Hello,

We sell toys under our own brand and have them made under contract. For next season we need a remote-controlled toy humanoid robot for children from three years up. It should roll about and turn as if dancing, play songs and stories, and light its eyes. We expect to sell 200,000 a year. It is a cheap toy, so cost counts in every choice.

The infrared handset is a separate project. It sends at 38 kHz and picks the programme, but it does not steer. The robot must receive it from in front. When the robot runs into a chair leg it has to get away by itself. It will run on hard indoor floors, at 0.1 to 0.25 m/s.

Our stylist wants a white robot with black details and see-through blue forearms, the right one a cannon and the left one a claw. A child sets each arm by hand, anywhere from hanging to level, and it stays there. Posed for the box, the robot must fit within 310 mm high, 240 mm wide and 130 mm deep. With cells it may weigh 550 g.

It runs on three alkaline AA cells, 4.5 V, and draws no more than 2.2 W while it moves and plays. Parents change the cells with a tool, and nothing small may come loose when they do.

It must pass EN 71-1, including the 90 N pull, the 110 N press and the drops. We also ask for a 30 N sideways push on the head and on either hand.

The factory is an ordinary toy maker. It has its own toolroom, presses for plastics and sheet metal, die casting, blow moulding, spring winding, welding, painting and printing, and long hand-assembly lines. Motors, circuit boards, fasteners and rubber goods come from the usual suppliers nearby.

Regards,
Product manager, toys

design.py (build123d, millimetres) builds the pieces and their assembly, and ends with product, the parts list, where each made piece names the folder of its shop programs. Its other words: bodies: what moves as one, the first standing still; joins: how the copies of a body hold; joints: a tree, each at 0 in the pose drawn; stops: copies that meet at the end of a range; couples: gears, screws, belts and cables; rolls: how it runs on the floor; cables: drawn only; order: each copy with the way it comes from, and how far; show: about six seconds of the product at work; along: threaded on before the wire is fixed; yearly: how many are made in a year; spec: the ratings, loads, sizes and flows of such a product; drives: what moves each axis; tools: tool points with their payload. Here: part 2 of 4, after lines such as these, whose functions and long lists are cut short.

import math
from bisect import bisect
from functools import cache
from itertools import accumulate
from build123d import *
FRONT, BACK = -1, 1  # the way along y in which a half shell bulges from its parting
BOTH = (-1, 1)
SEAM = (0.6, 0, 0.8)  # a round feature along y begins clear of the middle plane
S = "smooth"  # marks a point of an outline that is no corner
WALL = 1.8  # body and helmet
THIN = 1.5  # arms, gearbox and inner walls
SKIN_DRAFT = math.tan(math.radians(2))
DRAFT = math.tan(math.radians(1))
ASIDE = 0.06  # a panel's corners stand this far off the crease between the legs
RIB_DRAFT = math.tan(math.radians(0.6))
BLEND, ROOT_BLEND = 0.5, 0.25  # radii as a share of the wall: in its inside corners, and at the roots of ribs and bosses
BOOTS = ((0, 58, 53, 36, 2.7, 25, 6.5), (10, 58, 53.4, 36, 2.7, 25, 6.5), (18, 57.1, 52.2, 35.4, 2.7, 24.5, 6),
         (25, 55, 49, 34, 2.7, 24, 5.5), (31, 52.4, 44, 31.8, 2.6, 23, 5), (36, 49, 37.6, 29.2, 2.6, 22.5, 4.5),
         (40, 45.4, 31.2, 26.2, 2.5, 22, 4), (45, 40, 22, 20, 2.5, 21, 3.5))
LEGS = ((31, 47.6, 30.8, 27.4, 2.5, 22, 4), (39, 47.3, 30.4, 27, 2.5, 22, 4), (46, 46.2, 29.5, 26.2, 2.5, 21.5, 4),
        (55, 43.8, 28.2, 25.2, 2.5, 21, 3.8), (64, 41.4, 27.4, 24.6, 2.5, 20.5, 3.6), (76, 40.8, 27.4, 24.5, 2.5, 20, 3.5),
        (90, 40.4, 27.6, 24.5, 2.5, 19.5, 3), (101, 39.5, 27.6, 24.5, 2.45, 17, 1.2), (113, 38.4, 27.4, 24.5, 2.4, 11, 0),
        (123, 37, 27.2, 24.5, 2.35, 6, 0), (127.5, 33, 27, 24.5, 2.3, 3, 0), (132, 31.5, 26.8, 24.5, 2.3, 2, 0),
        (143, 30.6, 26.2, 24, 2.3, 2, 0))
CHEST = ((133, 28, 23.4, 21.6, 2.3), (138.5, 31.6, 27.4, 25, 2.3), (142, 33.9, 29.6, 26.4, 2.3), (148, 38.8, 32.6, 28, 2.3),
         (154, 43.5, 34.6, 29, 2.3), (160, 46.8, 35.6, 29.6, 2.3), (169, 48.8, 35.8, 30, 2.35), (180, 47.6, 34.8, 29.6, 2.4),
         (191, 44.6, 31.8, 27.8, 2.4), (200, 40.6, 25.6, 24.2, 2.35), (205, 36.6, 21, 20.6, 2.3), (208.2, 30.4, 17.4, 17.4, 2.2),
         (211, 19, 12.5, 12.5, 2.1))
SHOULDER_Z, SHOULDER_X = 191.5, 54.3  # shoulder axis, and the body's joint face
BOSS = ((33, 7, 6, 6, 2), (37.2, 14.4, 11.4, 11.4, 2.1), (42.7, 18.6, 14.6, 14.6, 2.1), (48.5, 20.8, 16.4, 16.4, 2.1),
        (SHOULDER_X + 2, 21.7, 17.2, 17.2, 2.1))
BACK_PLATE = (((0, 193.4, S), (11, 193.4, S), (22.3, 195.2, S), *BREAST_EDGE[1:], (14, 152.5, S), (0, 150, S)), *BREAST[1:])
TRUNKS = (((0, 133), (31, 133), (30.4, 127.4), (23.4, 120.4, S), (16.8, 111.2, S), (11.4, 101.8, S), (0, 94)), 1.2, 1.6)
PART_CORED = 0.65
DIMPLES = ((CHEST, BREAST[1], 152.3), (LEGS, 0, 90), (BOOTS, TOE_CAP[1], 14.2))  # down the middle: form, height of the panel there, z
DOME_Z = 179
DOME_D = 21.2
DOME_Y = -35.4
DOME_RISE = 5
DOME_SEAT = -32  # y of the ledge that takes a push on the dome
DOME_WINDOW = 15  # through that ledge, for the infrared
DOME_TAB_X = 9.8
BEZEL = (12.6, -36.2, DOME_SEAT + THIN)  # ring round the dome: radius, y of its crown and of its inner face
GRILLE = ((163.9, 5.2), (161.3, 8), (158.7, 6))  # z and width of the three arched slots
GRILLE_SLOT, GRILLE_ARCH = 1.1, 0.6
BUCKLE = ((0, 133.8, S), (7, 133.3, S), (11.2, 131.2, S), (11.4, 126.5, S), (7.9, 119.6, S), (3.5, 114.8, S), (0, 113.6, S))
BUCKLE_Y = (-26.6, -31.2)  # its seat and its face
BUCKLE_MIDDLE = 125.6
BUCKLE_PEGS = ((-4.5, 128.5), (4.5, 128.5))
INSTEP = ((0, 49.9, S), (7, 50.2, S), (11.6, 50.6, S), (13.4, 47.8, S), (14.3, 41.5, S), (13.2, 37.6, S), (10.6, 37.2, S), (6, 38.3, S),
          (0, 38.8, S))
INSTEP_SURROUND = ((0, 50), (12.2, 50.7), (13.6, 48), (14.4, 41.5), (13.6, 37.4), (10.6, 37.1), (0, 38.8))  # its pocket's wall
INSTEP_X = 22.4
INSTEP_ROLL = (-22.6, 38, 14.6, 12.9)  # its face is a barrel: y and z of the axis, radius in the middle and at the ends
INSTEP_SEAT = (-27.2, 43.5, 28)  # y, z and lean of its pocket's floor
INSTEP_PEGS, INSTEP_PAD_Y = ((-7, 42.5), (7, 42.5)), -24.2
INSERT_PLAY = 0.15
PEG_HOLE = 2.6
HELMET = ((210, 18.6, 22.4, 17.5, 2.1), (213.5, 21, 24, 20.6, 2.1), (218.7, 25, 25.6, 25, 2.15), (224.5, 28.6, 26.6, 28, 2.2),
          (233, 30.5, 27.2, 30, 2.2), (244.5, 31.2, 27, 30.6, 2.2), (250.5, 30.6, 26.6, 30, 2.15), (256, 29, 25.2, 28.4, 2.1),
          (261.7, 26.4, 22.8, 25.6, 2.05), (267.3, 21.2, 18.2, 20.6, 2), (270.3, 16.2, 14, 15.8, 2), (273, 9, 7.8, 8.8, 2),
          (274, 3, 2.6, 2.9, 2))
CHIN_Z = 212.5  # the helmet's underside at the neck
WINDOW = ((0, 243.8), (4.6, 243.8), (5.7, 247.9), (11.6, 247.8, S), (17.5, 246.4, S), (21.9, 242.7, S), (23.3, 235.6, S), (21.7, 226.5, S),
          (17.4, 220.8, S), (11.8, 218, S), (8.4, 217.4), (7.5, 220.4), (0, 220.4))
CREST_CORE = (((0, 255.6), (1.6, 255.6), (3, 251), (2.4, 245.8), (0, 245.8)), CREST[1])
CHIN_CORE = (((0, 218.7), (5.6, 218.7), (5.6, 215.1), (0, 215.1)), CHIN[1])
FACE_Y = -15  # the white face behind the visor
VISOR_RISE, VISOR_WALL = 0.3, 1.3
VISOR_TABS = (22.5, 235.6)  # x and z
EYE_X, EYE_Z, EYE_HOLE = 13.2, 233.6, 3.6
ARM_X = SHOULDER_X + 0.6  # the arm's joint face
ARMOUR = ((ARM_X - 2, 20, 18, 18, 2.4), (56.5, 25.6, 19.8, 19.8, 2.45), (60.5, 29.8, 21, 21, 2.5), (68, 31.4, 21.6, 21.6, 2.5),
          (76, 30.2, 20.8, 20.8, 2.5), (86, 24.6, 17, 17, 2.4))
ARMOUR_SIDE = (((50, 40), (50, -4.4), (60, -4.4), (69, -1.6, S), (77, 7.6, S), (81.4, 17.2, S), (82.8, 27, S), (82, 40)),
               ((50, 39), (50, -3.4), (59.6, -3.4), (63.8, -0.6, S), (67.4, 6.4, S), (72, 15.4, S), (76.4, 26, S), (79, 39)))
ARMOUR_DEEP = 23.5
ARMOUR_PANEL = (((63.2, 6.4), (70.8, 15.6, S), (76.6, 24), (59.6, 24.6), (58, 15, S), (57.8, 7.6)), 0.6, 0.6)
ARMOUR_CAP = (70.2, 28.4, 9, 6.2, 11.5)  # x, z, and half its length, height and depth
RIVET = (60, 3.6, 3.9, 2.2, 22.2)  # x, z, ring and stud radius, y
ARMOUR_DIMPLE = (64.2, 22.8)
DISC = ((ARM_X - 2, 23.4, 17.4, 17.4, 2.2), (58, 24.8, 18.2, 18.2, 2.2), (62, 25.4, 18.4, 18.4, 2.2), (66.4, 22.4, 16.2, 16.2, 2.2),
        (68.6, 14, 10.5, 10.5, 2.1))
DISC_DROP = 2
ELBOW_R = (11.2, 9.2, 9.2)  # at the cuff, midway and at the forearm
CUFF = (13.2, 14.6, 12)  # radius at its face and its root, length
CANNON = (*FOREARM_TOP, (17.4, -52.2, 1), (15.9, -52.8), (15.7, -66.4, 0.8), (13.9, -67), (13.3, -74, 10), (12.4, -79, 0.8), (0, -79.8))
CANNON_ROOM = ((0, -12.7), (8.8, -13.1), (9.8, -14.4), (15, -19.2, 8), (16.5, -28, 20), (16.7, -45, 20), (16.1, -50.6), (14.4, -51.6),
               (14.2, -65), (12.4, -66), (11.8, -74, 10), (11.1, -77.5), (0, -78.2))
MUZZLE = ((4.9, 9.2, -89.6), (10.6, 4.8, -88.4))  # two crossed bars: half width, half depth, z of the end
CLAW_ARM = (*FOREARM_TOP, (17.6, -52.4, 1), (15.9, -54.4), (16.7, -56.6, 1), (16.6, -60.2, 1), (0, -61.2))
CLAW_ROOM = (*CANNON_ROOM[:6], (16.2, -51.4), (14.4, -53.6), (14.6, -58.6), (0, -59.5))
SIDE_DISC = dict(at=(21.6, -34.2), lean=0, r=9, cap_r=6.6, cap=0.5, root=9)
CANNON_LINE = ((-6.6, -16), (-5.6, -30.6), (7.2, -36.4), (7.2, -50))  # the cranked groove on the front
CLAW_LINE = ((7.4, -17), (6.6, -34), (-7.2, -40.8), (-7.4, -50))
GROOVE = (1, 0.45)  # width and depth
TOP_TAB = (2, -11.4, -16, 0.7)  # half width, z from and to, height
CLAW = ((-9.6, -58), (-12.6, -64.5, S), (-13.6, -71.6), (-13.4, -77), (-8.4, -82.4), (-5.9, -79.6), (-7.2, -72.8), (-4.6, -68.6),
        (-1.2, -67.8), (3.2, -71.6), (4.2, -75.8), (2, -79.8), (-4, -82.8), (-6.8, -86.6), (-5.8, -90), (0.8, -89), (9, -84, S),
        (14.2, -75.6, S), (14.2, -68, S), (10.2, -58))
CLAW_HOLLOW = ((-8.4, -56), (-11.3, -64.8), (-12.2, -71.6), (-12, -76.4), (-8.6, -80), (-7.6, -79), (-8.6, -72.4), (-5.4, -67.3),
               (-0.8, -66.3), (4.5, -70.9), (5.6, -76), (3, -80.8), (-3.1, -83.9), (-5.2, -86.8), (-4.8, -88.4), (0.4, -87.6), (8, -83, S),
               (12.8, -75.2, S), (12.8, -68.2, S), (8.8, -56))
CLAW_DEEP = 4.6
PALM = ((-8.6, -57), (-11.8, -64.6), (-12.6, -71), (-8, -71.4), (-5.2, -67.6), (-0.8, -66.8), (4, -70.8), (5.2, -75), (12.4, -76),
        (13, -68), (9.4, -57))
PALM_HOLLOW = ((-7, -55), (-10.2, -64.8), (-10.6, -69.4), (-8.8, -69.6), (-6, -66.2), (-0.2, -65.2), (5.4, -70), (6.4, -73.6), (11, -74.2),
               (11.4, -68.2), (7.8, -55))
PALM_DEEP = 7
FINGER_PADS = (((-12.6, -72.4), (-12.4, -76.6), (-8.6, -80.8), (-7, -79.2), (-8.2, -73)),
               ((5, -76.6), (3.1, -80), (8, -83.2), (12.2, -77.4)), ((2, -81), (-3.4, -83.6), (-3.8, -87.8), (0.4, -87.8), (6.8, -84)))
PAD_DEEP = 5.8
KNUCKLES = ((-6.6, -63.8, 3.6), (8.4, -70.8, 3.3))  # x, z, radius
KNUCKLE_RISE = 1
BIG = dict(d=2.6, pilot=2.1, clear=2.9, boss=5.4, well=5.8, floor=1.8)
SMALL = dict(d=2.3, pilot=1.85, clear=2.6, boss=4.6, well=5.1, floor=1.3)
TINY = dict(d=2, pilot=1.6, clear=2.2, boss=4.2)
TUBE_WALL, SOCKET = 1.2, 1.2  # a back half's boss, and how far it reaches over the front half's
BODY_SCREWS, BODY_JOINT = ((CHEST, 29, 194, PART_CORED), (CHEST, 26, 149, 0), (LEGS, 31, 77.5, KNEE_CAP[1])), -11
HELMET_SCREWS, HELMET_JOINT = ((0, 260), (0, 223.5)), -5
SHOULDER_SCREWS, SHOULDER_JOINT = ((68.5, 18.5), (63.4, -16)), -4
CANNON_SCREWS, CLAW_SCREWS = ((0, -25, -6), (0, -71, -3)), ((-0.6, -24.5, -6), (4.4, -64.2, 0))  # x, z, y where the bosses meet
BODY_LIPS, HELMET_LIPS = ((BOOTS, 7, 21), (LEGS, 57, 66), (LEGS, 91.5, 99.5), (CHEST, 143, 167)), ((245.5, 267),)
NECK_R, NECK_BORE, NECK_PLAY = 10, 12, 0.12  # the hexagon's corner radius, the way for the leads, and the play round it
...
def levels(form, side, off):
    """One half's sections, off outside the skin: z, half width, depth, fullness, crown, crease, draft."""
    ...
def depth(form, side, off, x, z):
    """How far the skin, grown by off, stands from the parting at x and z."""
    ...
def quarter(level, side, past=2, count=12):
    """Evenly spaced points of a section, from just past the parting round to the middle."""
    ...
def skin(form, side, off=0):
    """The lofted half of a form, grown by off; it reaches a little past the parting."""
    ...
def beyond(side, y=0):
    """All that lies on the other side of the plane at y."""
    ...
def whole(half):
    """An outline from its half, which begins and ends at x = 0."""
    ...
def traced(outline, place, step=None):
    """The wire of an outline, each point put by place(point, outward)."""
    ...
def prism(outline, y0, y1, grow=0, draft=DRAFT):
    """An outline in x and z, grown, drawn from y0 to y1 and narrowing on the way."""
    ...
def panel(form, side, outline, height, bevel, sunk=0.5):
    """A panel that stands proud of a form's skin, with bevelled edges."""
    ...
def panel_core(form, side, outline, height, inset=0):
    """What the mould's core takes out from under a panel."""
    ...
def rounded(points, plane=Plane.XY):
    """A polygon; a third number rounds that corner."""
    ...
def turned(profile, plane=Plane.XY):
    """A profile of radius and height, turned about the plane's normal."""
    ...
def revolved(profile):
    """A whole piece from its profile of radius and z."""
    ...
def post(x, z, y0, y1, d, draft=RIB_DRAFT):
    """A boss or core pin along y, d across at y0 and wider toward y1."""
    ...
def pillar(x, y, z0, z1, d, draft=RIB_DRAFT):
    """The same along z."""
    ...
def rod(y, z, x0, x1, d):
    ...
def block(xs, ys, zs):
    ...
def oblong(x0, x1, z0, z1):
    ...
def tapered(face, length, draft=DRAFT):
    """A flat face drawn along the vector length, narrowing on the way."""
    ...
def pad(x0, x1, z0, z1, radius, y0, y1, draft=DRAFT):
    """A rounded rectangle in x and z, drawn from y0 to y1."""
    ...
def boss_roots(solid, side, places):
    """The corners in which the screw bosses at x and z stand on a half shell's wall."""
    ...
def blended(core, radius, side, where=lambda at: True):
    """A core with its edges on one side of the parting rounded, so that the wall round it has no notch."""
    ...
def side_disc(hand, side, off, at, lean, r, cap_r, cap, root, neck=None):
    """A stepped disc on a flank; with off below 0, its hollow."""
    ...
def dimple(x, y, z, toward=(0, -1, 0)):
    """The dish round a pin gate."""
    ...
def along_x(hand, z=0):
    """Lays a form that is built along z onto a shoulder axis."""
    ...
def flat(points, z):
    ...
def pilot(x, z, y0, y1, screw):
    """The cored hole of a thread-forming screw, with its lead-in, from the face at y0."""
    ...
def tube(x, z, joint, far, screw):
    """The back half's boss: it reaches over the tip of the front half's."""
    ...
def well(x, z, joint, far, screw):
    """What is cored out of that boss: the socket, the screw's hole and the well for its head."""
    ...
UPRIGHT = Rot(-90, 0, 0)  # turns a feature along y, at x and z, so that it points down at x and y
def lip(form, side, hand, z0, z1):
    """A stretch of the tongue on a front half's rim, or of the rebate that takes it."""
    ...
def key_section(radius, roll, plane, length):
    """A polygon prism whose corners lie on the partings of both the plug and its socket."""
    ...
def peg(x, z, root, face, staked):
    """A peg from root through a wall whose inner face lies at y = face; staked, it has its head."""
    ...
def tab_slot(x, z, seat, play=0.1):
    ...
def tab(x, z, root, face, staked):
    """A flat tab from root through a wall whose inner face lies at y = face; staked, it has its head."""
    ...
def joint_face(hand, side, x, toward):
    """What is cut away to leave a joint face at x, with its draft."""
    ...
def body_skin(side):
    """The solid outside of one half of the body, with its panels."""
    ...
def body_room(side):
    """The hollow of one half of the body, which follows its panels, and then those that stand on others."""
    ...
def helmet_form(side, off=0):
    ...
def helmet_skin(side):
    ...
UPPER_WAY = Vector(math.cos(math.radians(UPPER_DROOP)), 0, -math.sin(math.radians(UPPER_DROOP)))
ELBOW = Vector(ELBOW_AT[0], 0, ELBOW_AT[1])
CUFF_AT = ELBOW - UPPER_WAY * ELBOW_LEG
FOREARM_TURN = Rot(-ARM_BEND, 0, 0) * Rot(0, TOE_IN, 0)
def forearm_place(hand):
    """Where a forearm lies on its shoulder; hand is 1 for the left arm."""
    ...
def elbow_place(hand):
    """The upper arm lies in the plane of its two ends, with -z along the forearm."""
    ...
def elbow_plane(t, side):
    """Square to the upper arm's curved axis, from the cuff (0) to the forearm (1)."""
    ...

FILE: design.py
def elbow_form(side, off=0):
    """The upper arm's bend between two faintly conical ends."""
    a, b, c = ELBOW_R
    steps = [-0.06 + 1.12 * k / 6 for k in range(7)]
    bend = Solid.make_loft([Wire.make_circle(a + (4 * b - 3 * a - c) * t + 2 * (a + c - 2 * b) * t * t + off, elbow_plane(t, side))
                            for t in steps])
    end = off * ARM_END
    return bend.cut(*[turned(((0, way * (end + peak)), (12.5, way * (end - fall)), (12.5, way * 3), (0, way * 3)), elbow_plane(t, side))
                      for t, (way, (peak, fall)) in enumerate(zip(BOTH, ELBOW_CONES))])


@cache
def shoulder_form(side, off=0):
    """The left shoulder: armour, the disc under it, and the cuff round the upper arm."""
    sides = [traced(outline, lambda p, out: p + out * off + Vector(0, y, 0), 30)
             for outline, y in zip(ARMOUR_SIDE, (-side * 0.8, side * ARMOUR_DEEP))]
    end, root = off * ARM_END, off * SPIGOT_WALL
    armour = (along_x(1) * skin(ARMOUR, side, off) & Solid.make_loft(sides, ruled=True)) - joint_face(1, side, ARM_X + 0.3 - root, -1)
    disc = along_x(1, -DISC_DROP) * skin(DISC, side, off) - joint_face(1, side, ARM_X - root, -1)
    face_r, root_r, length = CUFF
    cuff = turned(((0, -length - off), (root_r + off, -length - off), (face_r + off, end - 0.4, 0.6), (0, end + 0.1)),
                  Plane(CUFF_AT, (0, -side, 0), UPPER_WAY))
    x, z, long, high, deep = ARMOUR_CAP
    cap = tuple((z + high * math.sin(math.radians(a)), long * (c := math.cos(math.radians(a))), deep * c, deep * c, 2.2)
                for a in (-40, -15, 10, 30, 50, 65, 78))
    return [part - beyond(side, -side * (0.5 + 0.02 * k))
            for k, part in enumerate((armour, disc, cuff, Pos(x, 0, 0) * skin(cap, side, off)))]


def shoulder_skin(side):
    rx, rz, ring, stud, ry = RIVET
    outline, height, bevel = ARMOUR_PANEL
    with BuildPart() as half:
        add(shoulder_form(side))
        add(along_x(1) * panel(ARMOUR, side, tuple((-z, x, *mark) for x, z, *mark in outline), height, bevel))
        add(turned(((0, ry - 3), (ring + 0.25, ry - 3), (ring, ry, 0.4), (stud + 0.7, ry), (stud + 0.35, ry - 0.45), (stud, ry + 0.1),
                    (0, ry + 0.4)), Plane((rx, 0, rz), (1, 0, 0), (0, side, 0))))
        add(beyond(side), mode=Mode.SUBTRACT)
    return half.part


def round_form(profile, side, off=0):
    return turned([(r and r + off, z, *edge) for r, z, *edge in profile], Plane((0, 0, 0), (0, -side, 0), (0, 0, 1)))


def muzzle(side, off=0):
    """Two crossed round-ended bars."""
    bars = []
    for wide, deep, end in MUZZLE:
        w, d = wide + off, deep + off
        lean = d * SKIN_DRAFT
        corner = min(w - lean, d) * 0.8
        face = rounded(((w, -side * 0.5), (w - lean, side * d, corner), (lean - w, side * d, corner), (-w, -side * 0.5)),
                       Plane.XY.offset(CANNON[-1][1] + 4 - off))
        tip = Plane((0, 0, end - off), (1, 0, 0), (0, -side * SKIN_DRAFT, 1))
        bars.append(Solid.extrude(face, (0, 0, -20)).split(tip, Keep.TOP))
    return bars


def forearm_skin(side, profile, line):
    """A forearm's barrel with its side discs, the tab at its top and the cranked groove."""
    wide, deep = GROOVE
    tab, z0, z1, high = TOP_TAB
    with BuildPart() as half:
        add(round_form(profile, side))
        if side == FRONT:
            edges = [[(x + way * wide / 2, z + way * wide * 0.3 * math.copysign(1, line[2][0])) for x, z in line] for way in BOTH]
            add(prism(edges[0] + edges[1][::-1], -5, -20, draft=0) - round_form(profile, side, -deep), mode=Mode.SUBTRACT)
        add(prism(oblong(-tab, tab, z1, z0), side * 8, side * 18) & round_form(profile, side, high))
        add([side_disc(hand, side, 0, **SIDE_DISC) for hand in BOTH])
    return half.part


def cannon_skin(side):
    with BuildPart() as half:
        add(forearm_skin(side, CANNON, CANNON_LINE))
        add(muzzle(side))
        add(beyond(side), mode=Mode.SUBTRACT)
    return half.part


def claw_skin(side):
    with BuildPart() as half:
        add(forearm_skin(side, CLAW_ARM, CLAW_LINE))
        add(prism(CLAW, -side * 0.5, side * CLAW_DEEP, draft=SKIN_DRAFT))
        add(prism(PALM, side, side * PALM_DEEP, draft=SKIN_DRAFT))
        add([prism(outline, side * (CLAW_DEEP - 0.3), side * PAD_DEEP, draft=0.3) for outline in FINGER_PADS])
        for x, z, r in KNUCKLES:
            top = PALM_DEEP + KNUCKLE_RISE
            add(turned(((0, PALM_DEEP - 0.5), (r, PALM_DEEP - 0.5), (r - 0.1, top - 0.4), (r * 0.68, top - 0.4), (r * 0.55, top),
                        (0, top + 0.1)), Plane((x, 0, z), (1, 0, 0), (0, side, 0))))
        add(beyond(side), mode=Mode.SUBTRACT)
    return half.part


# ================================================================ body
def clipped(solid, form, side, panel_height=0):
    """An inner feature, ended inside the wall."""
    return solid & skin(form, side, panel_height - WALL / 2)


def neck_key(play, z0, z1):
    return key_section(NECK_R + play, 60, Plane((0, 0, z0), (0, 1, 0), (0, 0, 1)), z1 - z0)


def sole_lug(x, y, side):
    wide, high = SOLE_LUG
    blank = prism(oblong(x - wide / 2 - 0.2, x + wide / 2 + 0.2, SOLE_TOP - 0.3, SOLE_TOP + high + 0.2), y + side * 12, y - side * wide / 2,
                  draft=RIB_DRAFT)
    return clipped(blank - block((-80, 80), (-80, 80), (0, SOLE_TOP)), BOOTS, side)


def sole_pilots(side):
    return [UPRIGHT * pilot(hand * x, y, -SOLE_TOP, -SOLE_TOP - SOLE_LUG[1] + 1.1, BIG) for x, y in SOLE_SCREWS if y * side > 0
            for hand in BOTH]


def shoulder_ribs(hand, side):
    """The inner bearing and the ring's seat, ended inside the walls of chest and boss."""
    walls = skin(CHEST, side, PART_CORED - WALL / 2) + along_x(hand, SHOULDER_Z) * skin(BOSS, side, -WALL / 2)
    return [prism(oblong(hand * x0, hand * x1, SHOULDER_Z - high, SHOULDER_Z + high), 0, side * 26, draft=-RIB_DRAFT) & walls
            for x0, x1, high, _ in SHOULDER_RIBS]


def body_lips(side):
    return [lip(form, side, hand, *span) for form, *span in BODY_LIPS for hand in BOTH]


def body_fittings(side):
    """What stands in both halves: the shoulders' ribs, and lugs for the sole."""
    return [*(rib for hand in BOTH for rib in shoulder_ribs(hand, side)),
            *(sole_lug(hand * x, y, side) for x, y in SOLE_SCREWS if y * side > 0 for hand in BOTH)]


def body_bores(side):
    """What is cut from both halves: the shoulders' bearings, the neck's seat, and pilots for the sole's screws."""
    seats = [(SPIGOT_FLANGE[2], SHOULDER_X, SHOULDER_BORE), *((x0, x1, bore) for x0, x1, _, bore in SHOULDER_RIBS)]
    return [*(rod(0, SHOULDER_Z, hand * (x0 - 1), hand * (x1 + 1), bore) for x0, x1, bore in seats for hand in BOTH),
            neck_key(NECK_PLAY, NECK_FLANGE[2] - 0.3, CHIN_Z + 1), *sole_pilots(side)]


INSTEP_FLOOR = Pos(0, *INSTEP_SEAT[:2]) * Rot(-INSTEP_SEAT[2], 0, 0)


def instep_seat(behind=0):
    """All that lies in front of the instep pocket's floor."""
    return INSTEP_FLOOR * block((-30, 30), (-40, behind), (-30, 30))


def instep_pocket(grow, half=INSTEP):
    return prism(whole(half), -20, -42, grow - 0.1, -DRAFT) & instep_seat(grow - INSERT_PLAY)


def buckle_pocket(grow):
    return prism(whole(BUCKLE), BUCKLE_Y[0] + grow - INSERT_PLAY, BUCKLE_Y[1], grow, -DRAFT)


def grille_slot(z, wide):
    half, gap = wide / 2, GRILLE_SLOT / 2
    drop = GRILLE_ARCH * wide / 6
    return prism(((-half, z - drop + gap), (0, z + gap, S), (half, z - drop + gap), (half - 0.3, z - drop - gap), (0, z - gap, S),
                  (0.3 - half, z - drop - gap)), -31, -40, draft=-RIB_DRAFT)


def instep_surround(hand):
    """The wall of an instep insert's pocket, with a pad for each peg, and the plinth on which the insert lies."""
    there, shin = Pos(hand * INSTEP_X, 0, 0), skin(LEGS, FRONT, -WALL / 2) + skin(BOOTS, FRONT, -WALL / 2)
    pads = [post(x, z, INSTEP_PAD_Y, INSTEP_PAD_Y - 4, BIG["boss"]) for x, z in INSTEP_PEGS]
    return (there * (instep_pocket(INSERT_PLAY + 1.3, INSTEP_SURROUND) + pads) & shin,
            there * (prism(whole(INSTEP), -19.5, -42) - instep_seat(-0.5)) - skin(LEGS, FRONT, -WALL / 3))


PLAIN_BOSSES = [(hand * x, z) for _, x, z, height in BODY_SCREWS if height != PART_CORED for hand in BOTH]  # on no step of the wall

def make_body_front():
    ring_r, crown, inner = BEZEL
    stop, stop_y, stop_gap, stop_high = CASE_STOP
    with BuildPart() as front:
        add(body_skin(FRONT))
        add(body_room(FRONT), mode=Mode.SUBTRACT)
        bezel = turned(((0, -inner), (ring_r + 0.9, -inner), (ring_r + 0.6, -crown - 1.4), (ring_r - 0.5, -crown, 1), (0, -crown)),
                       Plane((0, 0, DOME_Z), SEAM, (0, -1, 0)))
        buckle_seat = buckle_pocket(INSERT_PLAY + THIN) + prism(whole(BUCKLE), BUCKLE_Y[0], BUCKLE_Y[0] + WALL + 0.4, 0.8)
        bosses = [clipped(post(hand * x, z, BODY_JOINT, -40, BIG["boss"]), form, FRONT, height) for form, x, z, height in BODY_SCREWS
                  for hand in BOTH]
        over_case = oblong(-stop / 2, stop / 2, CASE_Z[1] + stop_gap, CASE_Z[1] + stop_high)
        case_stop = clipped(prism(over_case, stop_y, stop_y - 12, draft=-RIB_DRAFT), LEGS, FRONT)
        add([*body_lips(FRONT), *body_fittings(FRONT), bezel, clipped(buckle_seat, LEGS, FRONT, TRUNKS[1]), *bosses, case_stop,
             *(part for hand in BOTH for part in instep_surround(hand))])
        fillet(boss_roots(front.solid(), FRONT, PLAIN_BOSSES), ROOT_BLEND * WALL)
        pegs = [*BUCKLE_PEGS, *((hand * INSTEP_X + x, z) for x, z in INSTEP_PEGS for hand in BOTH)]
        cuts = [post(0, DOME_Z, DOME_SEAT, -40, DOME_D + 2 * INSERT_PLAY), post(0, DOME_Z, inner + 1, DOME_SEAT - 1, DOME_WINDOW),
                *(tab_slot(hand * DOME_TAB_X, DOME_Z, DOME_SEAT) for hand in BOTH), buckle_pocket(INSERT_PLAY),
                *(grille_slot(*slot) for slot in GRILLE)]
        cuts += [Pos(hand * INSTEP_X, 0, 0) * instep_pocket(INSERT_PLAY) for hand in BOTH]
        cuts += [post(x, z, -32, -22, PEG_HOLE, 0) for x, z in pegs]
        cuts += [pilot(hand * x, z, BODY_JOINT, 1 - depth(form, FRONT, height - WALL, x, z), BIG) for form, x, z, height in BODY_SCREWS
                 for hand in BOTH]
        cuts += [dimple(ASIDE, -depth(form, FRONT, height, 0, z), z) for form, height, z in DIMPLES]
        add([*body_bores(FRONT), *cuts], mode=Mode.SUBTRACT)
    return front.part


def bay(grow, y):
    """The room for three AA cells, from its floor to y."""
    return pad(-BAY_X - grow, BAY_X + grow, CELL_Z - BAY_HALF - grow, CELL_Z + BAY_HALF + grow, 0.6 + grow, BAY_FLOOR - grow, y, -RIB_DRAFT)


def door_recess():
    x, (z0, z1) = DOOR_X + DOOR_PLAY, DOOR_Z
    return pad(-x, x, z0 - DOOR_PLAY, z1 + DOOR_PLAY, 2 + DOOR_PLAY, DOOR_Y, BAY_PAD[3] + 2, -DRAFT)


def pad_room():
    """The hollow of the flat on the back, and the pockets into which the door's tabs reach."""
    x, z0, z1, _ = BAY_PAD
    wide, reach, _ = DOOR_TAB
    span = (DOOR_Z[0] - reach - DOOR_STUB, CELL_Z - BAY_HALF - THIN - 0.3)
    pockets = [block((at - wide / 2 - 0.5, at + wide / 2 + 0.5), (DOOR_Y - 3, DOOR_Y), span) for at in DOOR_TABS]
    hollow = pad(2.4 - x, x - 2.4, z0 + WALL, z1 - WALL, 1.5, 14, DOOR_Y - THIN)
    return [blended(hollow, BLEND * THIN, BACK, lambda at: at.Y > CELL_Y), *pockets]


# Where the contacts stand, with +z toward the cells
BAY_ENDS = [Pos(0, CELL_Y, CELL_Z) * Rot(0, turn, 0) * Pos(0, 0, CONTACT_BACKING - BAY_HALF) for turn in (0, 180)]


def contact_guides():
    """At one end of the bay: pads behind the contacts, and lipped ribs that hold their edges."""
    floor, top, back = CONTACT_Y[0] - 0.3, CONTACT_Y[1] - 0.6, -CONTACT_BACKING - 0.4
    slot, inner, barb = CONTACT_SLOT, CONTACT_HALF - 1.3, BARB[0] / 2 + BARB_GAP
    pads = (-BAY_X - 0.5, CELL_PITCH / 2 - barb), (CELL_PITCH / 2 + barb, BAY_X + 0.5)
    guides = [prism(oblong(*span, back, 0), floor, top, draft=RIB_DRAFT) for span in pads]
    stem, front = CONTACT_HALF + 0.1, slot + CONTACT_LIP
    for cell, way, reach in ((-1, -1, 2), (-1, 1, 1.8), (0, -1, 1.8), (1, 1, 2)):
        outline = ((stem, back), (stem + reach, back), (stem + reach, front), (inner, front), (inner, slot), (stem, slot))
        guides.append(prism([(cell * CELL_PITCH + way * x, z) for x, z in outline], floor, top, draft=RIB_DRAFT))
    return guides


def speaker_seat():
    """A stepped ring for the speaker's rim, with a screw boss on each side."""
    inner, r, far = SPEAKER_D / 2 - SPEAKER_RIM, SPEAKER_D / 2 + 0.15, 34
    profile = ((inner, SPEAKER_Y), (r, SPEAKER_Y), (r + 0.1, SPEAKER_BOSS_Y), (r + 1.2, SPEAKER_BOSS_Y), (r + 1.4, far), (inner - 0.2, far))
    room = post(0, SPEAKER_Z, SPEAKER_RIM_Y - 2.8, SPEAKER_Y, 2 * r + 0.3, 0)
    bosses = [post(hand * SPEAKER_SCREW_X, SPEAKER_Z, SPEAKER_BOSS_Y, far, BIG["boss"]) - room for hand in BOTH]
    return clipped(turned(profile, Plane((0, 0, SPEAKER_Z), SEAM, (0, 1, 0))) + bosses, CHEST, BACK, PART_CORED)


def speaker_slot(k):
    count, pitch, wide, field = SPEAKER_SLOTS
    z = (k - (count - 1) / 2) * pitch
    half = math.sqrt(field ** 2 - z * z)
    return pad(-half, half, SPEAKER_Z + z - wide / 2, SPEAKER_Z + z + wide / 2, wide * 0.45, SPEAKER_Y + 1, 36, -RIB_DRAFT)


def bay_comb(k):
    """The x of its k-th tooth; a gap lies halfway between two."""
    return BAY_COMB[0] + (k - BAY_COMB[2] / 2) * (COMB[2] + COMB[3])


def cell_bay():
    """The bay's box, with the contacts' guides and slots for their tags, the boss for the door's screw, and the comb on its back."""
    (_, long, tooth, _, high), (_, comb_z, gaps), (tag_x, tag, _), r = COMB, BAY_COMB, CONTACT_TAG, BIG["boss"] / 2
    with BuildPart() as box:
        add([bay(THIN, DOOR_Y + 0.2),
             prism(oblong(-r, r, CELL_Z + BAY_HALF + 0.5, DOOR_SCREW_Z + r), DOOR_BOSS_Y, DOOR_Y - 0.5, draft=-RIB_DRAFT)])
        room = prism(oblong(-BAY_X, BAY_X, CELL_Z - BAY_HALF, CELL_Z + BAY_HALF), BAY_FLOOR, DOOR_Y + 1, draft=-RIB_DRAFT)
        add(blended(room, BLEND * THIN, BACK, lambda at: at.Y < CELL_Y and abs(at.X) > CELL_PITCH), mode=Mode.SUBTRACT)
        add([end * guide for end in BAY_ENDS for guide in contact_guides()])
        add([end * block((tag_x - CELL_PITCH - tag / 2 - 0.3, tag_x - CELL_PITCH + tag / 2 + 0.3), (CONTACT_Y[0] - 2, CONTACT_Y[0]),
                         (-0.35, 0.7)) for end in BAY_ENDS], mode=Mode.SUBTRACT)
        add([prism(oblong(bay_comb(k) - tooth / 2, bay_comb(k) + tooth / 2, comb_z - long / 2, comb_z + long / 2), BAY_FLOOR - THIN,
                   BAY_FLOOR - THIN - high, draft=RIB_DRAFT) for k in range(gaps + 1)])
    return box.part


BOARD_POSTS = [(x, BOARD_Z + y) for x, y in BOARD_SCREWS]


def make_body_back():
    (fin, fin_high), (keeper_d, _, keeper), step = AXLE_FIN, KEEPER, BOARD_Y + BOARD_BOSS
    half, z0, z1, y = BAY_PAD
    over_axle, lever = IDLER_D / 2 + ROD_D / 2 + 0.04, SWITCH_LEVER[0] / 2 + 0.4
    with BuildPart() as back:
        add(body_skin(BACK))
        add(body_room(BACK), mode=Mode.SUBTRACT)
        add(pad(-half, half, z0, z1, 3, 15, y, RIB_DRAFT) - skin(LEGS, BACK, -WALL / 2))
        add([*pad_room(), bay(THIN / 2, y + 1), *body_lips(BACK)], mode=Mode.SUBTRACT)
        bosses = [ended(tube(hand * x, z, BODY_JOINT, 40, BIG), form, height) for form, x, z, height in BODY_SCREWS for hand in BOTH]
        bosses += [clipped(post(hand * SWITCH_EARS, SWITCH_Z, SWITCH_Y, 30, TINY["boss"]), LEGS, BACK) for hand in BOTH]
        bosses += [ended(post(*at, step - THIN, 40, BIG["well"] + 2 * TUBE_WALL), CHEST, BACK_PLATE[1])
                   + post(*at, BOARD_Y, step - THIN / 2, BIG["boss"]) for at in BOARD_POSTS]
        fins = [clipped(prism(oblong(hand * at - fin / 2, hand * at + fin / 2, over_axle, over_axle + fin_high), IDLER_Y - 2, 40,
                              draft=-RIB_DRAFT), BOOTS, BACK) for at in AXLE_FINS for hand in BOTH]
        add([*body_fittings(BACK), cell_bay(), speaker_seat(), *bosses, *fins])
        fillet(boss_roots(back.solid(), BACK, PLAIN_BOSSES + BOARD_POSTS), ROOT_BLEND * WALL)
        cuts = [door_recess(), post(0, DOOR_SCREW_Z, DOOR_Y - keeper, DOOR_Y + 1, keeper_d + 0.3),
                pilot(0, DOOR_SCREW_Z, DOOR_Y - keeper, DOOR_BOSS_Y + 1.2, BIG)]
        cuts += [well(hand * x, z, BODY_JOINT, 40, BIG) for _, x, z, _ in BODY_SCREWS for hand in BOTH]
        cuts += [post(*at, step, 40, BIG["well"]) + pilot(*at, BOARD_Y, step + 0.3, BIG) for at in BOARD_POSTS]
        cuts += [speaker_slot(k) for k in range(SPEAKER_SLOTS[0])]
        cuts += [pilot(hand * SPEAKER_SCREW_X, SPEAKER_Z, SPEAKER_BOSS_Y, SPEAKER_RIM_Y + 6.6, BIG) for hand in BOTH]
        cuts += [pad(-lever - SWITCH_TRAVEL / 2, lever + SWITCH_TRAVEL / 2, SWITCH_Z - lever, SWITCH_Z + lever, 0.5, SWITCH_Y, 30,
                     -RIB_DRAFT)]
        cuts += [pilot(hand * SWITCH_EARS, SWITCH_Z, SWITCH_Y, SWITCH_Y + 5.1, TINY) for hand in BOTH]
        add([*body_bores(BACK), *cuts], mode=Mode.SUBTRACT)
    return back.part


def make_battery_door():
    wide, reach, thick = DOOR_TAB
    outer = DOOR_Y + DOOR_T
    with BuildPart() as door:
        add(pad(-DOOR_X, DOOR_X, *DOOR_Z, 2, DOOR_Y, outer))
        add([pad(x - wide / 2, x + wide / 2, DOOR_Z[0] - reach, DOOR_Z[0] + 1.6, 0.8, DOOR_Y, DOOR_Y - thick) for x in DOOR_TABS])
        add(post(0, DOOR_SCREW_Z, outer + DOOR_COLLAR, outer, BIG["well"] + 1.4, DRAFT))
        add([post(0, DOOR_SCREW_Z, outer, outer + DOOR_COLLAR + 0.2, BIG["well"] - 0.6, DRAFT),
             post(0, DOOR_SCREW_Z, DOOR_Y - 1, outer + 1, BIG["clear"], 0)], mode=Mode.SUBTRACT)
        add([pad(-DOOR_GRIP[0], DOOR_GRIP[0], z - 0.6, z + 0.6, 0.5, outer, outer + 0.5, 0.1) for z in DOOR_GRIP[1]])
    return door.part


def contact_outline(cells, barb_tip):
    """A contact in the flat: it has a tag if it serves one cell, and a barb in its middle if it serves two."""
    y0, y1 = CONTACT_Y
    tag_x, tag, tag_l = CONTACT_TAG
    left, right, half, relief = cells[0] - CONTACT_HALF, cells[-1] + CONTACT_HALF, BARB[0] / 2, BARB_ROOT - 0.3
    if len(cells) == 1:
        points = [(right, y1), (left, y1), (left, y0), (tag_x - tag / 2, y0), (tag_x - tag / 2, y0 - tag_l), (tag_x + tag / 2, y0 - tag_l),
                  (tag_x + tag / 2, y0), (right, y0)]
    else:
        side = [(right, y0), (right, y1), (half + BARB_GAP, y1), (half + BARB_GAP, relief), (half, relief), (half, barb_tip)]
        points = side + [(-x, y) for x, y in side[::-1]]
    return [(x, y) if y == barb_tip else (x, y, 0.2) for x, y in points]


def contact(cells):
    top, high = PIP
    with BuildPart() as strip:
        extrude(rounded(contact_outline(cells, BARB_ROOT)), CONTACT_T, dir=(0, 0, 1))
        for z, mode in ((CONTACT_T, Mode.ADD), (0, Mode.SUBTRACT)):
            with Locations(*[(x, 0, z) for x in cells]):
                Cone(top / 2 + high, top / 2, high, align=(Align.CENTER, Align.CENTER, Align.MIN), mode=mode)
        if len(cells) == 2:
            with BuildLine(Plane.YZ) as path:
                root = JernArc((BARB_ROOT, CONTACT_T / 2), (1, 0), BARB_R + CONTACT_T / 2, -BARB_ANGLE)
                PolarLine(root @ 1, BARB[1], -BARB_ANGLE)
            with BuildSketch(Plane((0, BARB_ROOT, CONTACT_T / 2), (1, 0, 0), (0, 1, 0))):
                Rectangle(BARB[0], CONTACT_T)
            sweep(path=path.wire())
    return strip.part


END_CELLS, BRIDGE_CELLS = (0,), (-CELL_PITCH / 2, CELL_PITCH / 2)


def make_end_contact(staked=True):
    """Staked, its tag is twisted, which is done once it stands in its slot."""
    (x, wide, long), (start, run, turn), edge, half = CONTACT_TAG, TAG_TWIST, CONTACT_Y[0], CONTACT_T / 2
    ring = lambda down, angle: Wire.make_polygon([Vector(a, 0, b).rotate(Axis.Y, angle) + Vector(x, edge - down, half)
                                                  for a, b in oblong(-wide / 2, wide / 2, -half, half)])
    with BuildPart() as strip:
        add(contact(END_CELLS))
        if staked:
            add(block((x - wide, x + wide), (edge - long - 1, edge - start), (-1, 1)), mode=Mode.SUBTRACT)
            add(Solid.make_loft([*(ring(start + run * k / 3, turn * k / 3) for k in range(4)), ring(long, turn)], ruled=True))
    return strip.part


def make_bridge_contact():
    return contact(BRIDGE_CELLS)


def make_cell_spring():
    return revolved(oblong(SPRING_D / 2 - SPRING_WIRE, SPRING_D / 2, 0, SPRING_FITTED))


def make_chest_dome(staked=True):
    r, edge = DOME_D / 2, DOME_SEAT - DOME_Y
    rim, wall = r - 0.1, 1.4
    ball = (rim * rim + DOME_RISE ** 2) / (2 * DOME_RISE)
    with BuildPart() as dome:
        with BuildSketch(Plane((0, DOME_SEAT, DOME_Z), (0, 0, -1), (-1, 0, 0))):
            with BuildLine():
                outer, inner = [CenterArc((0, edge + DOME_RISE - ball), ball - less, 90,
                                          -math.degrees(math.asin((rim - less) / (ball - less)))) for less in (0, wall)]
                Polyline(outer @ 1, (r, 0), (r - wall, 0), inner @ 1)
                Line(inner @ 0, outer @ 0)
            make_face()
        revolve(axis=Axis((0, 0, DOME_Z), (0, 1, 0)))
        add([tab(hand * DOME_TAB_X, DOME_Z, DOME_SEAT - 0.3, BEZEL[2], staked) for hand in BOTH])
    return dome.part


def make_belt_insert(staked=True):
    seat, face = BUCKLE_Y
    # Rim, groove and raised middle
    steps = ((1, seat), (0.99, face + 0.9), (0.92, face), (0.8, face), (0.74, face + 0.7), (0.62, face + 0.7), (0.52, face - 0.1))
    with BuildPart() as insert:
        rings = [traced(whole(BUCKLE), lambda p, out: Vector(p.X * size, y, BUCKLE_MIDDLE + (p.Z - BUCKLE_MIDDLE) * size))
                 for size, y in steps]
        add(Solid.make_loft(rings, ruled=True))
        add(prism(whole(BUCKLE), seat + 0.5, face + 2, -1.4), mode=Mode.SUBTRACT)
        add([peg(x, z, face + 1.5, seat + WALL + 0.4, staked) for x, z in BUCKLE_PEGS])
    return insert.part


def instep_roll(off=0):
    y, z, middle, end = INSTEP_ROLL
    with BuildPart() as roll:
        with BuildSketch(Plane((0, y, z), (1, 0, 0), (0, 0, 1))):
            with BuildLine():
                half = ((15, end - 0.9), (13, end + 0.7), (10, middle), (5, middle - 0.15))
                crown = Spline(*[(-x, r + off) for x, r in half], *[(x, r + off) for x, r in half[::-1]])
                Polyline(crown @ 1, (15, 0), (-15, 0), crown @ 0)
            make_face()
        revolve(axis=Axis((0, y, z), (1, 0, 0)))
    return roll.part


def make_instep_insert(staked=True):
    with BuildPart() as insert:
        add(prism(whole(INSTEP), -20, -42, 0.1) & instep_roll() & instep_seat())
        add(prism(whole(INSTEP), -19, -42, -1.1) & instep_roll(-1.4), mode=Mode.SUBTRACT)
        add([peg(x, z, INSTEP_ROLL[0] - INSTEP_ROLL[2] + 1.5, INSTEP_PAD_Y, staked) for x, z in INSTEP_PEGS])
    return insert.part


# ================================================================ head
@cache
def helmet_shell(side):
    flange_d, z0, z1 = NECK_FLANGE
    with BuildPart() as half:
        add(helmet_skin(side))
        add((neck_key(0, z1 - 0.5, CHIN_Z + 0.8) + turned(((0, z0), (flange_d / 2, z0 + 0.25), (flange_d / 2, z1 - 0.1), (0, z1 + 0.15)),
                                                          Plane((0, 0, 0), (0, -side, 0), (0, 0, 1)))) - beyond(side))
        skull, *ears = helmet_form(side, -WALL)[0]
        for room in (blended(skull, BLEND * WALL, side, lambda at: at.Z < CHIN_Z + 2 * WALL), *ears):
            add(room, mode=Mode.SUBTRACT)
        add(pillar(0, 0, z0 - 1, CHIN_Z + 4, NECK_BORE, 0), mode=Mode.SUBTRACT)
        add([lip(HELMET, side, hand, *span) for span in HELMET_LIPS for hand in BOTH], mode=Mode.ADD if side == FRONT else Mode.SUBTRACT)
    return half.part


def face_pocket(grow=0):
    return prism(whole(WINDOW), FACE_Y + grow, -34, grow, -RIB_DRAFT)


def make_helmet_front():
    with BuildPart() as front:
        add(helmet_shell(FRONT))
        add([panel_core(HELMET, FRONT, whole(half), height) for half, height in (CREST_CORE, CHIN_CORE)], mode=Mode.SUBTRACT)
        add(clipped(face_pocket(THIN - 0.1), HELMET, FRONT))
        add([*(clipped(post(x, z, HELMET_JOINT, FACE_Y + 0.5 if z < EYE_Z else -30, BIG["boss"]), HELMET, FRONT) for x, z in HELMET_SCREWS),
             *(post(hand * EYE_SCREW_X, EYE_Z, EYE_BOARD_Y, FACE_Y + 0.5, TINY["boss"]) for hand in BOTH)])
        cuts = [face_pocket(), *(post(hand * EYE_X, EYE_Z, FACE_Y - 1, FACE_Y + 3, EYE_HOLE, 0) for hand in BOTH),
                *(tab_slot(hand * VISOR_TABS[0], VISOR_TABS[1], FACE_Y) for hand in BOTH)]
        cuts += [pilot(x, z, HELMET_JOINT, FACE_Y + 1.1 if z < EYE_Z else 1 - depth(HELMET, FRONT, -WALL, x, z), BIG)
                 for x, z in HELMET_SCREWS]
        cuts += [pilot(hand * EYE_SCREW_X, EYE_Z, EYE_BOARD_Y, FACE_Y + 1.1, TINY) for hand in BOTH]
        add(cuts, mode=Mode.SUBTRACT)
    return front.part


def ended(solid, form, panel_height=0):
    """A back half's tube, ended inside the wall."""
    return solid - (beyond(FRONT, 1) - skin(form, BACK, max(panel_height - WALL / 2, -0.6)))


def make_helmet_back():
    with BuildPart() as back:
        add(helmet_shell(BACK))
        add([ended(tube(x, z, HELMET_JOINT, 36, BIG), HELMET) for x, z in HELMET_SCREWS])
        fillet(boss_roots(back.solid(), BACK, HELMET_SCREWS), ROOT_BLEND * WALL)
        add([well(x, z, HELMET_JOINT, 36, BIG) for x, z in HELMET_SCREWS], mode=Mode.SUBTRACT)
    return back.part


def visor_form(off=0):
    return prism(whole(WINDOW), FACE_Y - off, -34, off - 0.1, RIB_DRAFT) & skin(HELMET, FRONT, VISOR_RISE + off)


def make_visor(staked=True):
    with BuildPart() as visor:
        add(visor_form())
        add(blended(visor_form(-VISOR_WALL), BLEND * VISOR_WALL, FRONT, lambda at: at.Y < FACE_Y), mode=Mode.SUBTRACT)
        add([tab(hand * VISOR_TABS[0], VISOR_TABS[1], FACE_Y - 0.3, FACE_Y + THIN - 0.1, staked) for hand in BOTH])
    return visor.part


# ================================================================ arms
# Between the upper arm's parting and those of shoulder and forearm
ROLLS = [min(a := Plane(elbow_place(1)).y_dir.get_angle(y), 180 - a) for y in (Vector(0, 1, 0), Plane(FOREARM_TURN).y_dir)]


def elbow_key(end, grow=0, past=0):
    """The keyed neck at the cuff (0) or at the forearm (1), in the upper arm's own place."""
    plane = elbow_plane(end, FRONT)
    way = 1 if end else -1
    return key_section(ELBOW_KEYS[end][0] + grow, ROLLS[end],
                       Plane(plane.origin - plane.z_dir * way * (0.5 + past), plane.x_dir, plane.z_dir * way), ELBOW_NECK + 0.7 + 2 * past)


def elbow_bore(end, grow=0):
    way = 1 if end else -1
    r = ELBOW_KEYS[end][2] / 2 + grow
    return turned(((0, -3 * way), (r, -3 * way), (r, 6 * way), (0, 6 * way)), elbow_plane(end, FRONT))


def upper_arm_half(side):
    peg_d, play, long, boss = ELBOW_PEG
    across = elbow_plane(0.5, side)
    middle, web = across.origin, across * Rot(0, 0, -90) * prism(oblong(-12, 12, -ARM_WEB / 2, ARM_WEB / 2), 0, -12, draft=-RIB_DRAFT)
    with BuildPart() as half:
        add(elbow_form(side))
        for end, way in ((0, -1), (1, 1)):
            r, near = ELBOW_KEYS[end][1], ELBOW_NECK
            add([elbow_key(end), turned(((0, way * (near - 0.2)), (r, way * near), (r, way * (near + ELBOW_FLANGE)),
                                         (0, way * (near + ELBOW_FLANGE + 0.2))), elbow_plane(end, side))])
        add([elbow_form(side, -ELBOW_WALL), elbow_bore(0), elbow_bore(1), beyond(side)], mode=Mode.SUBTRACT)
        add((post(middle.X, middle.Z, 0, side * 12, boss if side == BACK else peg_d + 1) + web) & elbow_form(side, -ELBOW_WALL / 2))
        if side == FRONT:
            add(turned(((0, 0), (peg_d / 2, 0), (peg_d / 2, long - 0.5), (peg_d / 2 - 0.3, long), (0, long)),
                       Plane(middle, (1, 0, 0), (0, 1, 0))))
        else:
            add(post(middle.X, middle.Z, -1, long + 2.5, peg_d + play, 0), mode=Mode.SUBTRACT)
    return half.part


def make_upper_arm_peg_half():
    return upper_arm_half(FRONT)


def make_upper_arm_socket_half():
    return upper_arm_half(BACK)


def spigot(side):
    flange_d, x0, x1 = SPIGOT_FLANGE
    r, tail, groove = SPIGOT_D / 2, TAIL_D / 2, RING_GROOVE / 2
    profile = ((0, SPIGOT_END - 0.2), (tail - 0.5, SPIGOT_END), (tail, SPIGOT_END + 0.5), (tail, RING_X - groove),
               (RING_BORE / 2, RING_X - groove), (RING_BORE / 2, RING_X + groove), (tail, RING_X + groove), (tail, SPIGOT_STEP - 0.1),
               (r, SPIGOT_STEP), (r, x0 - 0.05, ARM_BLEND), (flange_d / 2, x0), (flange_d / 2, x1 - 0.05), (r, x1, SPIGOT_BLEND),
               (r, ARM_X - SPIGOT_BLEND), (r + SPIGOT_BLEND + 1, ARM_X + 1), (0, ARM_X + 1))
    return turned(profile, Plane((0, 0, 0), (0, -side, 0), (1, 0, 0)))


def spigot_room(side):
    (narrow, wide), step = SPIGOT_BORES, SPIGOT_STEP + 2
    profile = ((0, SPIGOT_END - 1), (narrow / 2, SPIGOT_END - 1), (narrow / 2, step - 0.15), (wide / 2, step), (wide / 2, ARM_X + 5),
               (0, ARM_X + 5))
    return turned(profile, Plane((0, 0, 0), (0, -side, 0), (1, 0, 0)))

@cache
def shoulder_half(side):
    """One half of the left shoulder."""
    with BuildPart() as half:
        add(shoulder_skin(side))
        add(spigot(side) - beyond(side))
        webs = [prism(oblong(ARM_X, ELBOW.X, z - ARM_WEB / 2, z + ARM_WEB / 2), -side, side * 25, draft=-RIB_DRAFT) for z in SHOULDER_WEBS]
        armour, *others = ((room - webs).solids() for room in shoulder_form(side, -THIN))
        add([blended(core, ARM_BLEND, side) for core in armour], mode=Mode.SUBTRACT)
        for cores in others:
            add([blended(core, ARM_BLEND, side, lambda at: at.Z < SHOULDER_WEBS[0]) for core in cores], mode=Mode.SUBTRACT)
        over_boss = post(*SHOULDER_SCREWS[1], SHOULDER_JOINT - SOCKET - 0.2, 1, SMALL["well"] + 2 * TUBE_WALL + 0.3, DRAFT)
        add([spigot_room(side), elbow_place(1) * elbow_key(0, KEY_PLAY, 0.5), *([over_boss] if side == FRONT else [])], mode=Mode.SUBTRACT)
        inside = [along_x(1) * skin(ARMOUR, side, -THIN / 2), along_x(1, -DISC_DROP) * skin(DISC, side, -THIN / 2)]
        for (x, z), (form, drop), wall in zip(SHOULDER_SCREWS, ((ARMOUR, 0), (DISC, DISC_DROP)), inside):
            if side == FRONT:
                add(post(x, z, SHOULDER_JOINT, -25, SMALL["boss"]) & wall)
                add(pilot(x, z, SHOULDER_JOINT, 0.8 - depth(form, side, -THIN, z + drop, x), SMALL), mode=Mode.SUBTRACT)
            else:
                add(tube(x, z, SHOULDER_JOINT, 25, SMALL) - (beyond(FRONT, 1) - wall))
                add(well(x, z, SHOULDER_JOINT, 26, SMALL), mode=Mode.SUBTRACT)
        if side == FRONT:
            x, z = ARMOUR_DIMPLE
            y, higher = (depth(ARMOUR, side, ARMOUR_PANEL[1], z + step, x) for step in (0, 0.1))
            add(dimple(x, -y, z, (0, -0.1, y - higher)), mode=Mode.SUBTRACT)
    return half.part


def make_left_shoulder_front():
    return shoulder_half(FRONT)


def make_left_shoulder_back():
    return shoulder_half(BACK)


def make_right_shoulder_front():
    return mirror(shoulder_half(FRONT), Plane.YZ)


def make_right_shoulder_back():
    return mirror(shoulder_half(BACK), Plane.YZ)


def cannon_room(side, grow=0):
    return [round_form(CANNON_ROOM, side, grow), *muzzle(side, grow - 1.3),
            *(side_disc(hand, side, grow - THIN, **SIDE_DISC) for hand in BOTH)]


def claw_room(side, grow=0):
    fingers = prism(CLAW_HOLLOW, -side * 0.8, side * (CLAW_DEEP - 1.3 + grow), grow, SKIN_DRAFT)
    palm = prism(PALM_HOLLOW, side * 2, side * (PALM_DEEP - 1.4 + grow), grow, SKIN_DRAFT)
    return [round_form(CLAW_ROOM, side, grow), fingers, palm, *(side_disc(hand, side, grow - THIN, **SIDE_DISC) for hand in BOTH)]


def forearm_socket(hand, grow=KEY_PLAY):
    return forearm_place(hand).inverse() * elbow_place(hand) * elbow_key(1, grow, 0.5)


def forearm_half(side, hand, outside, room, screws):
    with BuildPart() as half:
        add(outside(side))
        for part in (*room(side), forearm_socket(hand)):
            add(part, mode=Mode.SUBTRACT)
        for x, z, joint in screws:
            barrel = z > CLAW_ARM[-1][1] or hand < 0
            wall = round_form(CANNON_ROOM, side, THIN / 2) if barrel else block((-20, 20), (0.7 - PALM_DEEP, PALM_DEEP - 0.7), (-80, -50))
            reach = wall.intersect(Axis((x, 0, z), (0, 1, 0))).edges()[0].length / 2
            if side == FRONT:
                add(post(x, z, joint, -20, SMALL["boss"]) & wall)
                add(pilot(x, z, joint, 0.8 - reach, SMALL), mode=Mode.SUBTRACT)
            else:
                add(tube(x, z, joint, 20, SMALL) & wall)
                add(well(x, z, joint, 22 if barrel else PALM_DEEP + 2, SMALL), mode=Mode.SUBTRACT)
    return half.part


def make_cannon_front():
    return forearm_half(FRONT, -1, cannon_skin, cannon_room, CANNON_SCREWS)


def make_cannon_back():
    return forearm_half(BACK, -1, cannon_skin, cannon_room, CANNON_SCREWS)


def make_claw_front():
    return forearm_half(FRONT, 1, claw_skin, claw_room, CLAW_SCREWS)


def make_claw_back():
    return forearm_half(BACK, 1, claw_skin, claw_room, CLAW_SCREWS)


# ================================================================ sole, turret and gearbox, all
def both_ways(points):
    return [(hand * x, y) for x, y in points for hand in BOTH]


def sole_plan():
    off = -WALL - SOLE_PLAY
    front, back = ([p for p in quarter(levels(BOOTS, side, off)[1], side, count=16) if p.Y * side > 1] for side in (FRONT, BACK))
    left = [Vector(p.X, p.Y, SOLE_Z) for p in front[::-1] + back]
    return Face(Wire([Edge.make_spline(left), Edge.make_spline([Vector(-p.X, p.Y, p.Z) for p in left[::-1]])]))


def skid(x, y, off=0):
    r, drop = SKID_D / 2 + off, SOLE_Z - SKID_Z
    return turned(((0, -drop - off), (r - 1.2, -drop - off, 1.5), (r, 0.2 - 1.3 * off), (0, 0.2 - 1.3 * off)), Plane((x, y, SOLE_Z)))


def foot_cores(grow=0):
    return [pillar(*at, CASE_Z[0] - 8.4 + grow, SOLE_Z - 1, 3 + 2 * grow) for at, _ in CASE_FEET]


def make_sole():
    well_r, well_top = TURRET_R + TURRET_PLAY, AXLE_Z - TURRET_RIM[2]
    thick, wide, top = SADDLE
    rib_x, *rib_y, rib = SOLE_RIB
    slot = IDLER_W / 2 + 0.3
    with BuildPart() as sole:
        extrude(sole_plan(), SOLE_T, dir=(0, 0, 1))
        add(turned(((well_r - 1, SOLE_TOP), (well_r + 1.3, SOLE_TOP), (well_r + 1.2, well_top), (well_r - 1, well_top)),
                   Plane((0, TURRET_Y, 0))))
        add([pillar(*at, CASE_Z[0], SOLE_TOP, BIG["boss"] + 0.2) for at, _ in CASE_FEET])
        add([skid(x, y) for x, y in both_ways([SKID])])
        for hand in BOTH:  # a saddle each side of an idler, and a third that ends the axle
            for x0, x1 in ((IDLER_X - slot - thick, IDLER_X - slot), (IDLER_X + slot, IDLER_X + slot + thick),
                           (IDLER_AXLE / 2 - 0.8, IDLER_AXLE / 2 + thick)):
                add(tapered(flat(oblong(hand * x0, hand * x1, IDLER_Y - wide / 2, IDLER_Y + wide / 2), SOLE_TOP), (0, 0, top - SOLE_TOP)))
        add([tapered(flat(oblong(hand * rib_x - 0.6, hand * rib_x + 0.6, *rib_y), SOLE_TOP), (0, 0, rib)) for hand in BOTH])
        cuts = [pillar(0, TURRET_Y, AXLE_Z + 1, SOLE_Z - 1, 2 * well_r), *foot_cores(), *(skid(x, y, -1.5) for x, y in both_ways([SKID]))]
        cuts += [block((hand * IDLER_X - slot, hand * IDLER_X + slot), (IDLER_Y - IDLER_D / 2 - 0.5, IDLER_Y + IDLER_D),
                       (0, SOLE_TOP + 0.01)) for hand in BOTH]
        cuts += [rod(IDLER_Y, IDLER_D / 2, -IDLER_AXLE / 2 - 0.1, IDLER_AXLE / 2 + 0.1,
                     PIN_SEAT) + block((-IDLER_AXLE / 2 - 0.1, IDLER_AXLE / 2 + 0.1), (IDLER_Y - PIN_SEAT / 2, IDLER_Y + PIN_SEAT / 2),
                                       (IDLER_D / 2, top + 1))]
        cuts += [pillar(x, y, 0, SOLE_TOP + 1, BIG["clear"], 0) for x, y in both_ways(SOLE_SCREWS)]
        cuts += [block((SOLE_FLAT, SOLE_FLAT + 2), (-30, 30), (0, SOLE_TOP + 1))]
        cuts += [UPRIGHT * pilot(*at, -CASE_Z[0], 7.2 - CASE_Z[0], BIG) for at, _ in CASE_FEET]
        add(cuts, mode=Mode.SUBTRACT)
    return sole.part


def wheel_body(hub_d, hub, bore, rim, web_z):
    """Hub, web and rim about z; rim is its outer profile, upward."""
    r, inner = hub_d / 2, min(p[0] for p in rim) - 1.3
    (z0, z1), low, high = hub, rim[0][1], rim[-1][1]
    return revolved(((bore / 2 + 0.25, z0), (r, z0), (r + 0.05, web_z - 0.7), (inner - 0.05, web_z - 0.7), (inner, low), *rim,
                     (inner, high), (inner - 0.05, web_z + 0.7), (r + 0.05, web_z + 0.7), (r, z1), (bore / 2 + 0.25, z1),
                     (bore / 2, z1 - 0.3), (bore / 2, z0 + 0.3)))


def make_idler():
    r, half = IDLER_D / 2, IDLER_W / 2
    side = half - IDLER_HUB
    return wheel_body(WHEEL_HUB[0], (-half, half), RUN_BORE,
                      ((r - 0.5, -side), (r - 0.06, 1.2 - half), (r, 0), (r - 0.06, half - 1.2), (r - 0.5, side)), 0)


def make_driven_wheel():
    r, (flange_d, flange), top = RIM_D / 2, WHEEL_FLANGE, TYRE_AT + TYRE_W
    rim = ((r - 0.3, TYRE_AT - 0.2), (r - 0.03, TYRE_AT + 0.3), (r + 0.02, top), (flange_d / 2, top), (flange_d / 2, top + flange))
    return wheel_body(WHEEL_HUB[0], (0, WHEEL_HUB[1]), PRESS_BORE, rim, WHEEL_HUB[1] / 2)


def make_tyre():
    inner = (RIM_D - TYRE_GRIP) / 2
    return revolved(((inner, 0), (WHEEL_D / 2, 0, 0.9), (WHEEL_D / 2, TYRE_W, 0.9), (inner, TYRE_W)))


def axle_ribs(z):
    thick, half = AXLE_RIB
    return [tapered(flat(oblong(hand * x - thick / 2, hand * x + thick / 2, -half, half), AXLE_Z), (0, 0, z - AXLE_Z), -RIB_DRAFT * 0.9)
            for x in AXLE_RIBS for hand in BOTH]


def drum(z, off=0):
    """The turret's outline from the axle's height to z."""
    way = math.copysign(1, z - AXLE_Z)
    r, end = TURRET_R + off, z + way * off
    return turned(((0, AXLE_Z + way * off), (r, AXLE_Z + way * off), (r - RIB_DRAFT * abs(z - AXLE_Z), end, 1.8 + off), (0, end)))


def make_turret_top():
    ceiling = TURRET_Z[1] - THIN
    with BuildPart() as top:
        add([drum(TURRET_Z[1]), pillar(0, 0, AXLE_Z + TURRET_RIM[1], AXLE_Z, 2 * TURRET_RIM[0])])
        add(drum(TURRET_Z[1], -THIN), mode=Mode.SUBTRACT)
        add(turned(((0, NECK_FOOT[1]), (NECK_FOOT[0] / 2, NECK_FOOT[1]), (NECK_FOOT[0] / 2 + 0.1, ceiling + 0.5),
                    (NECK_D / 2, ceiling + 0.5), (NECK_D / 2, TURRET_Z[1]), (NECK_D / 2 - 0.07, NECK_TOP - 0.4),
                    (NECK_D / 2 - 0.4, NECK_TOP), (RUN_BORE / 2 + 0.25, NECK_TOP), (0, NECK_TOP - RUN_BORE / 2 - 0.25))))
        add(axle_ribs(ceiling + 0.3))
        add([UPRIGHT * post(0, hand * TURRET_SCREW_Y, -AXLE_Z, -ceiling - 0.3, SMALL["boss"]) for hand in BOTH])
        add([rod(0, AXLE_Z, -AXLE_L / 2, AXLE_L / 2, RUN_BORE), pillar(0, 0, AXLE_Z + 2, NECK_TOP + 1, RUN_BORE, 0),
             *(UPRIGHT * pilot(0, hand * TURRET_SCREW_Y, -AXLE_Z, 0.5 - ceiling, SMALL) for hand in BOTH)], mode=Mode.SUBTRACT)
    return top.part


def make_turret_cover():
    floor = TURRET_Z[0] + THIN
    reach = math.sqrt((WHEEL_D / 2) ** 2 - (AXLE_Z - floor) ** 2) + 0.8
    with BuildPart() as cover:
        add(drum(TURRET_Z[0]))
        add(drum(TURRET_Z[0], -THIN), mode=Mode.SUBTRACT)
        add(axle_ribs(floor - 0.3))
        add([UPRIGHT * tube(0, hand * TURRET_SCREW_Y, -AXLE_Z, 0.3 - floor, SMALL) for hand in BOTH])
        slots = [block((hand * (WHEEL_X + 0.2), hand * (WHEEL_X + WHEEL_HUB[1] - 0.1)), (-reach, reach), (0, floor + 0.2)) for hand in BOTH]
        add([rod(0, AXLE_Z, -AXLE_L / 2, AXLE_L / 2, RUN_BORE), *slots,
             *(UPRIGHT * well(0, hand * TURRET_SCREW_Y, -AXLE_Z, 0, SMALL) for hand in BOTH)], mode=Mode.SUBTRACT)
    return cover.part
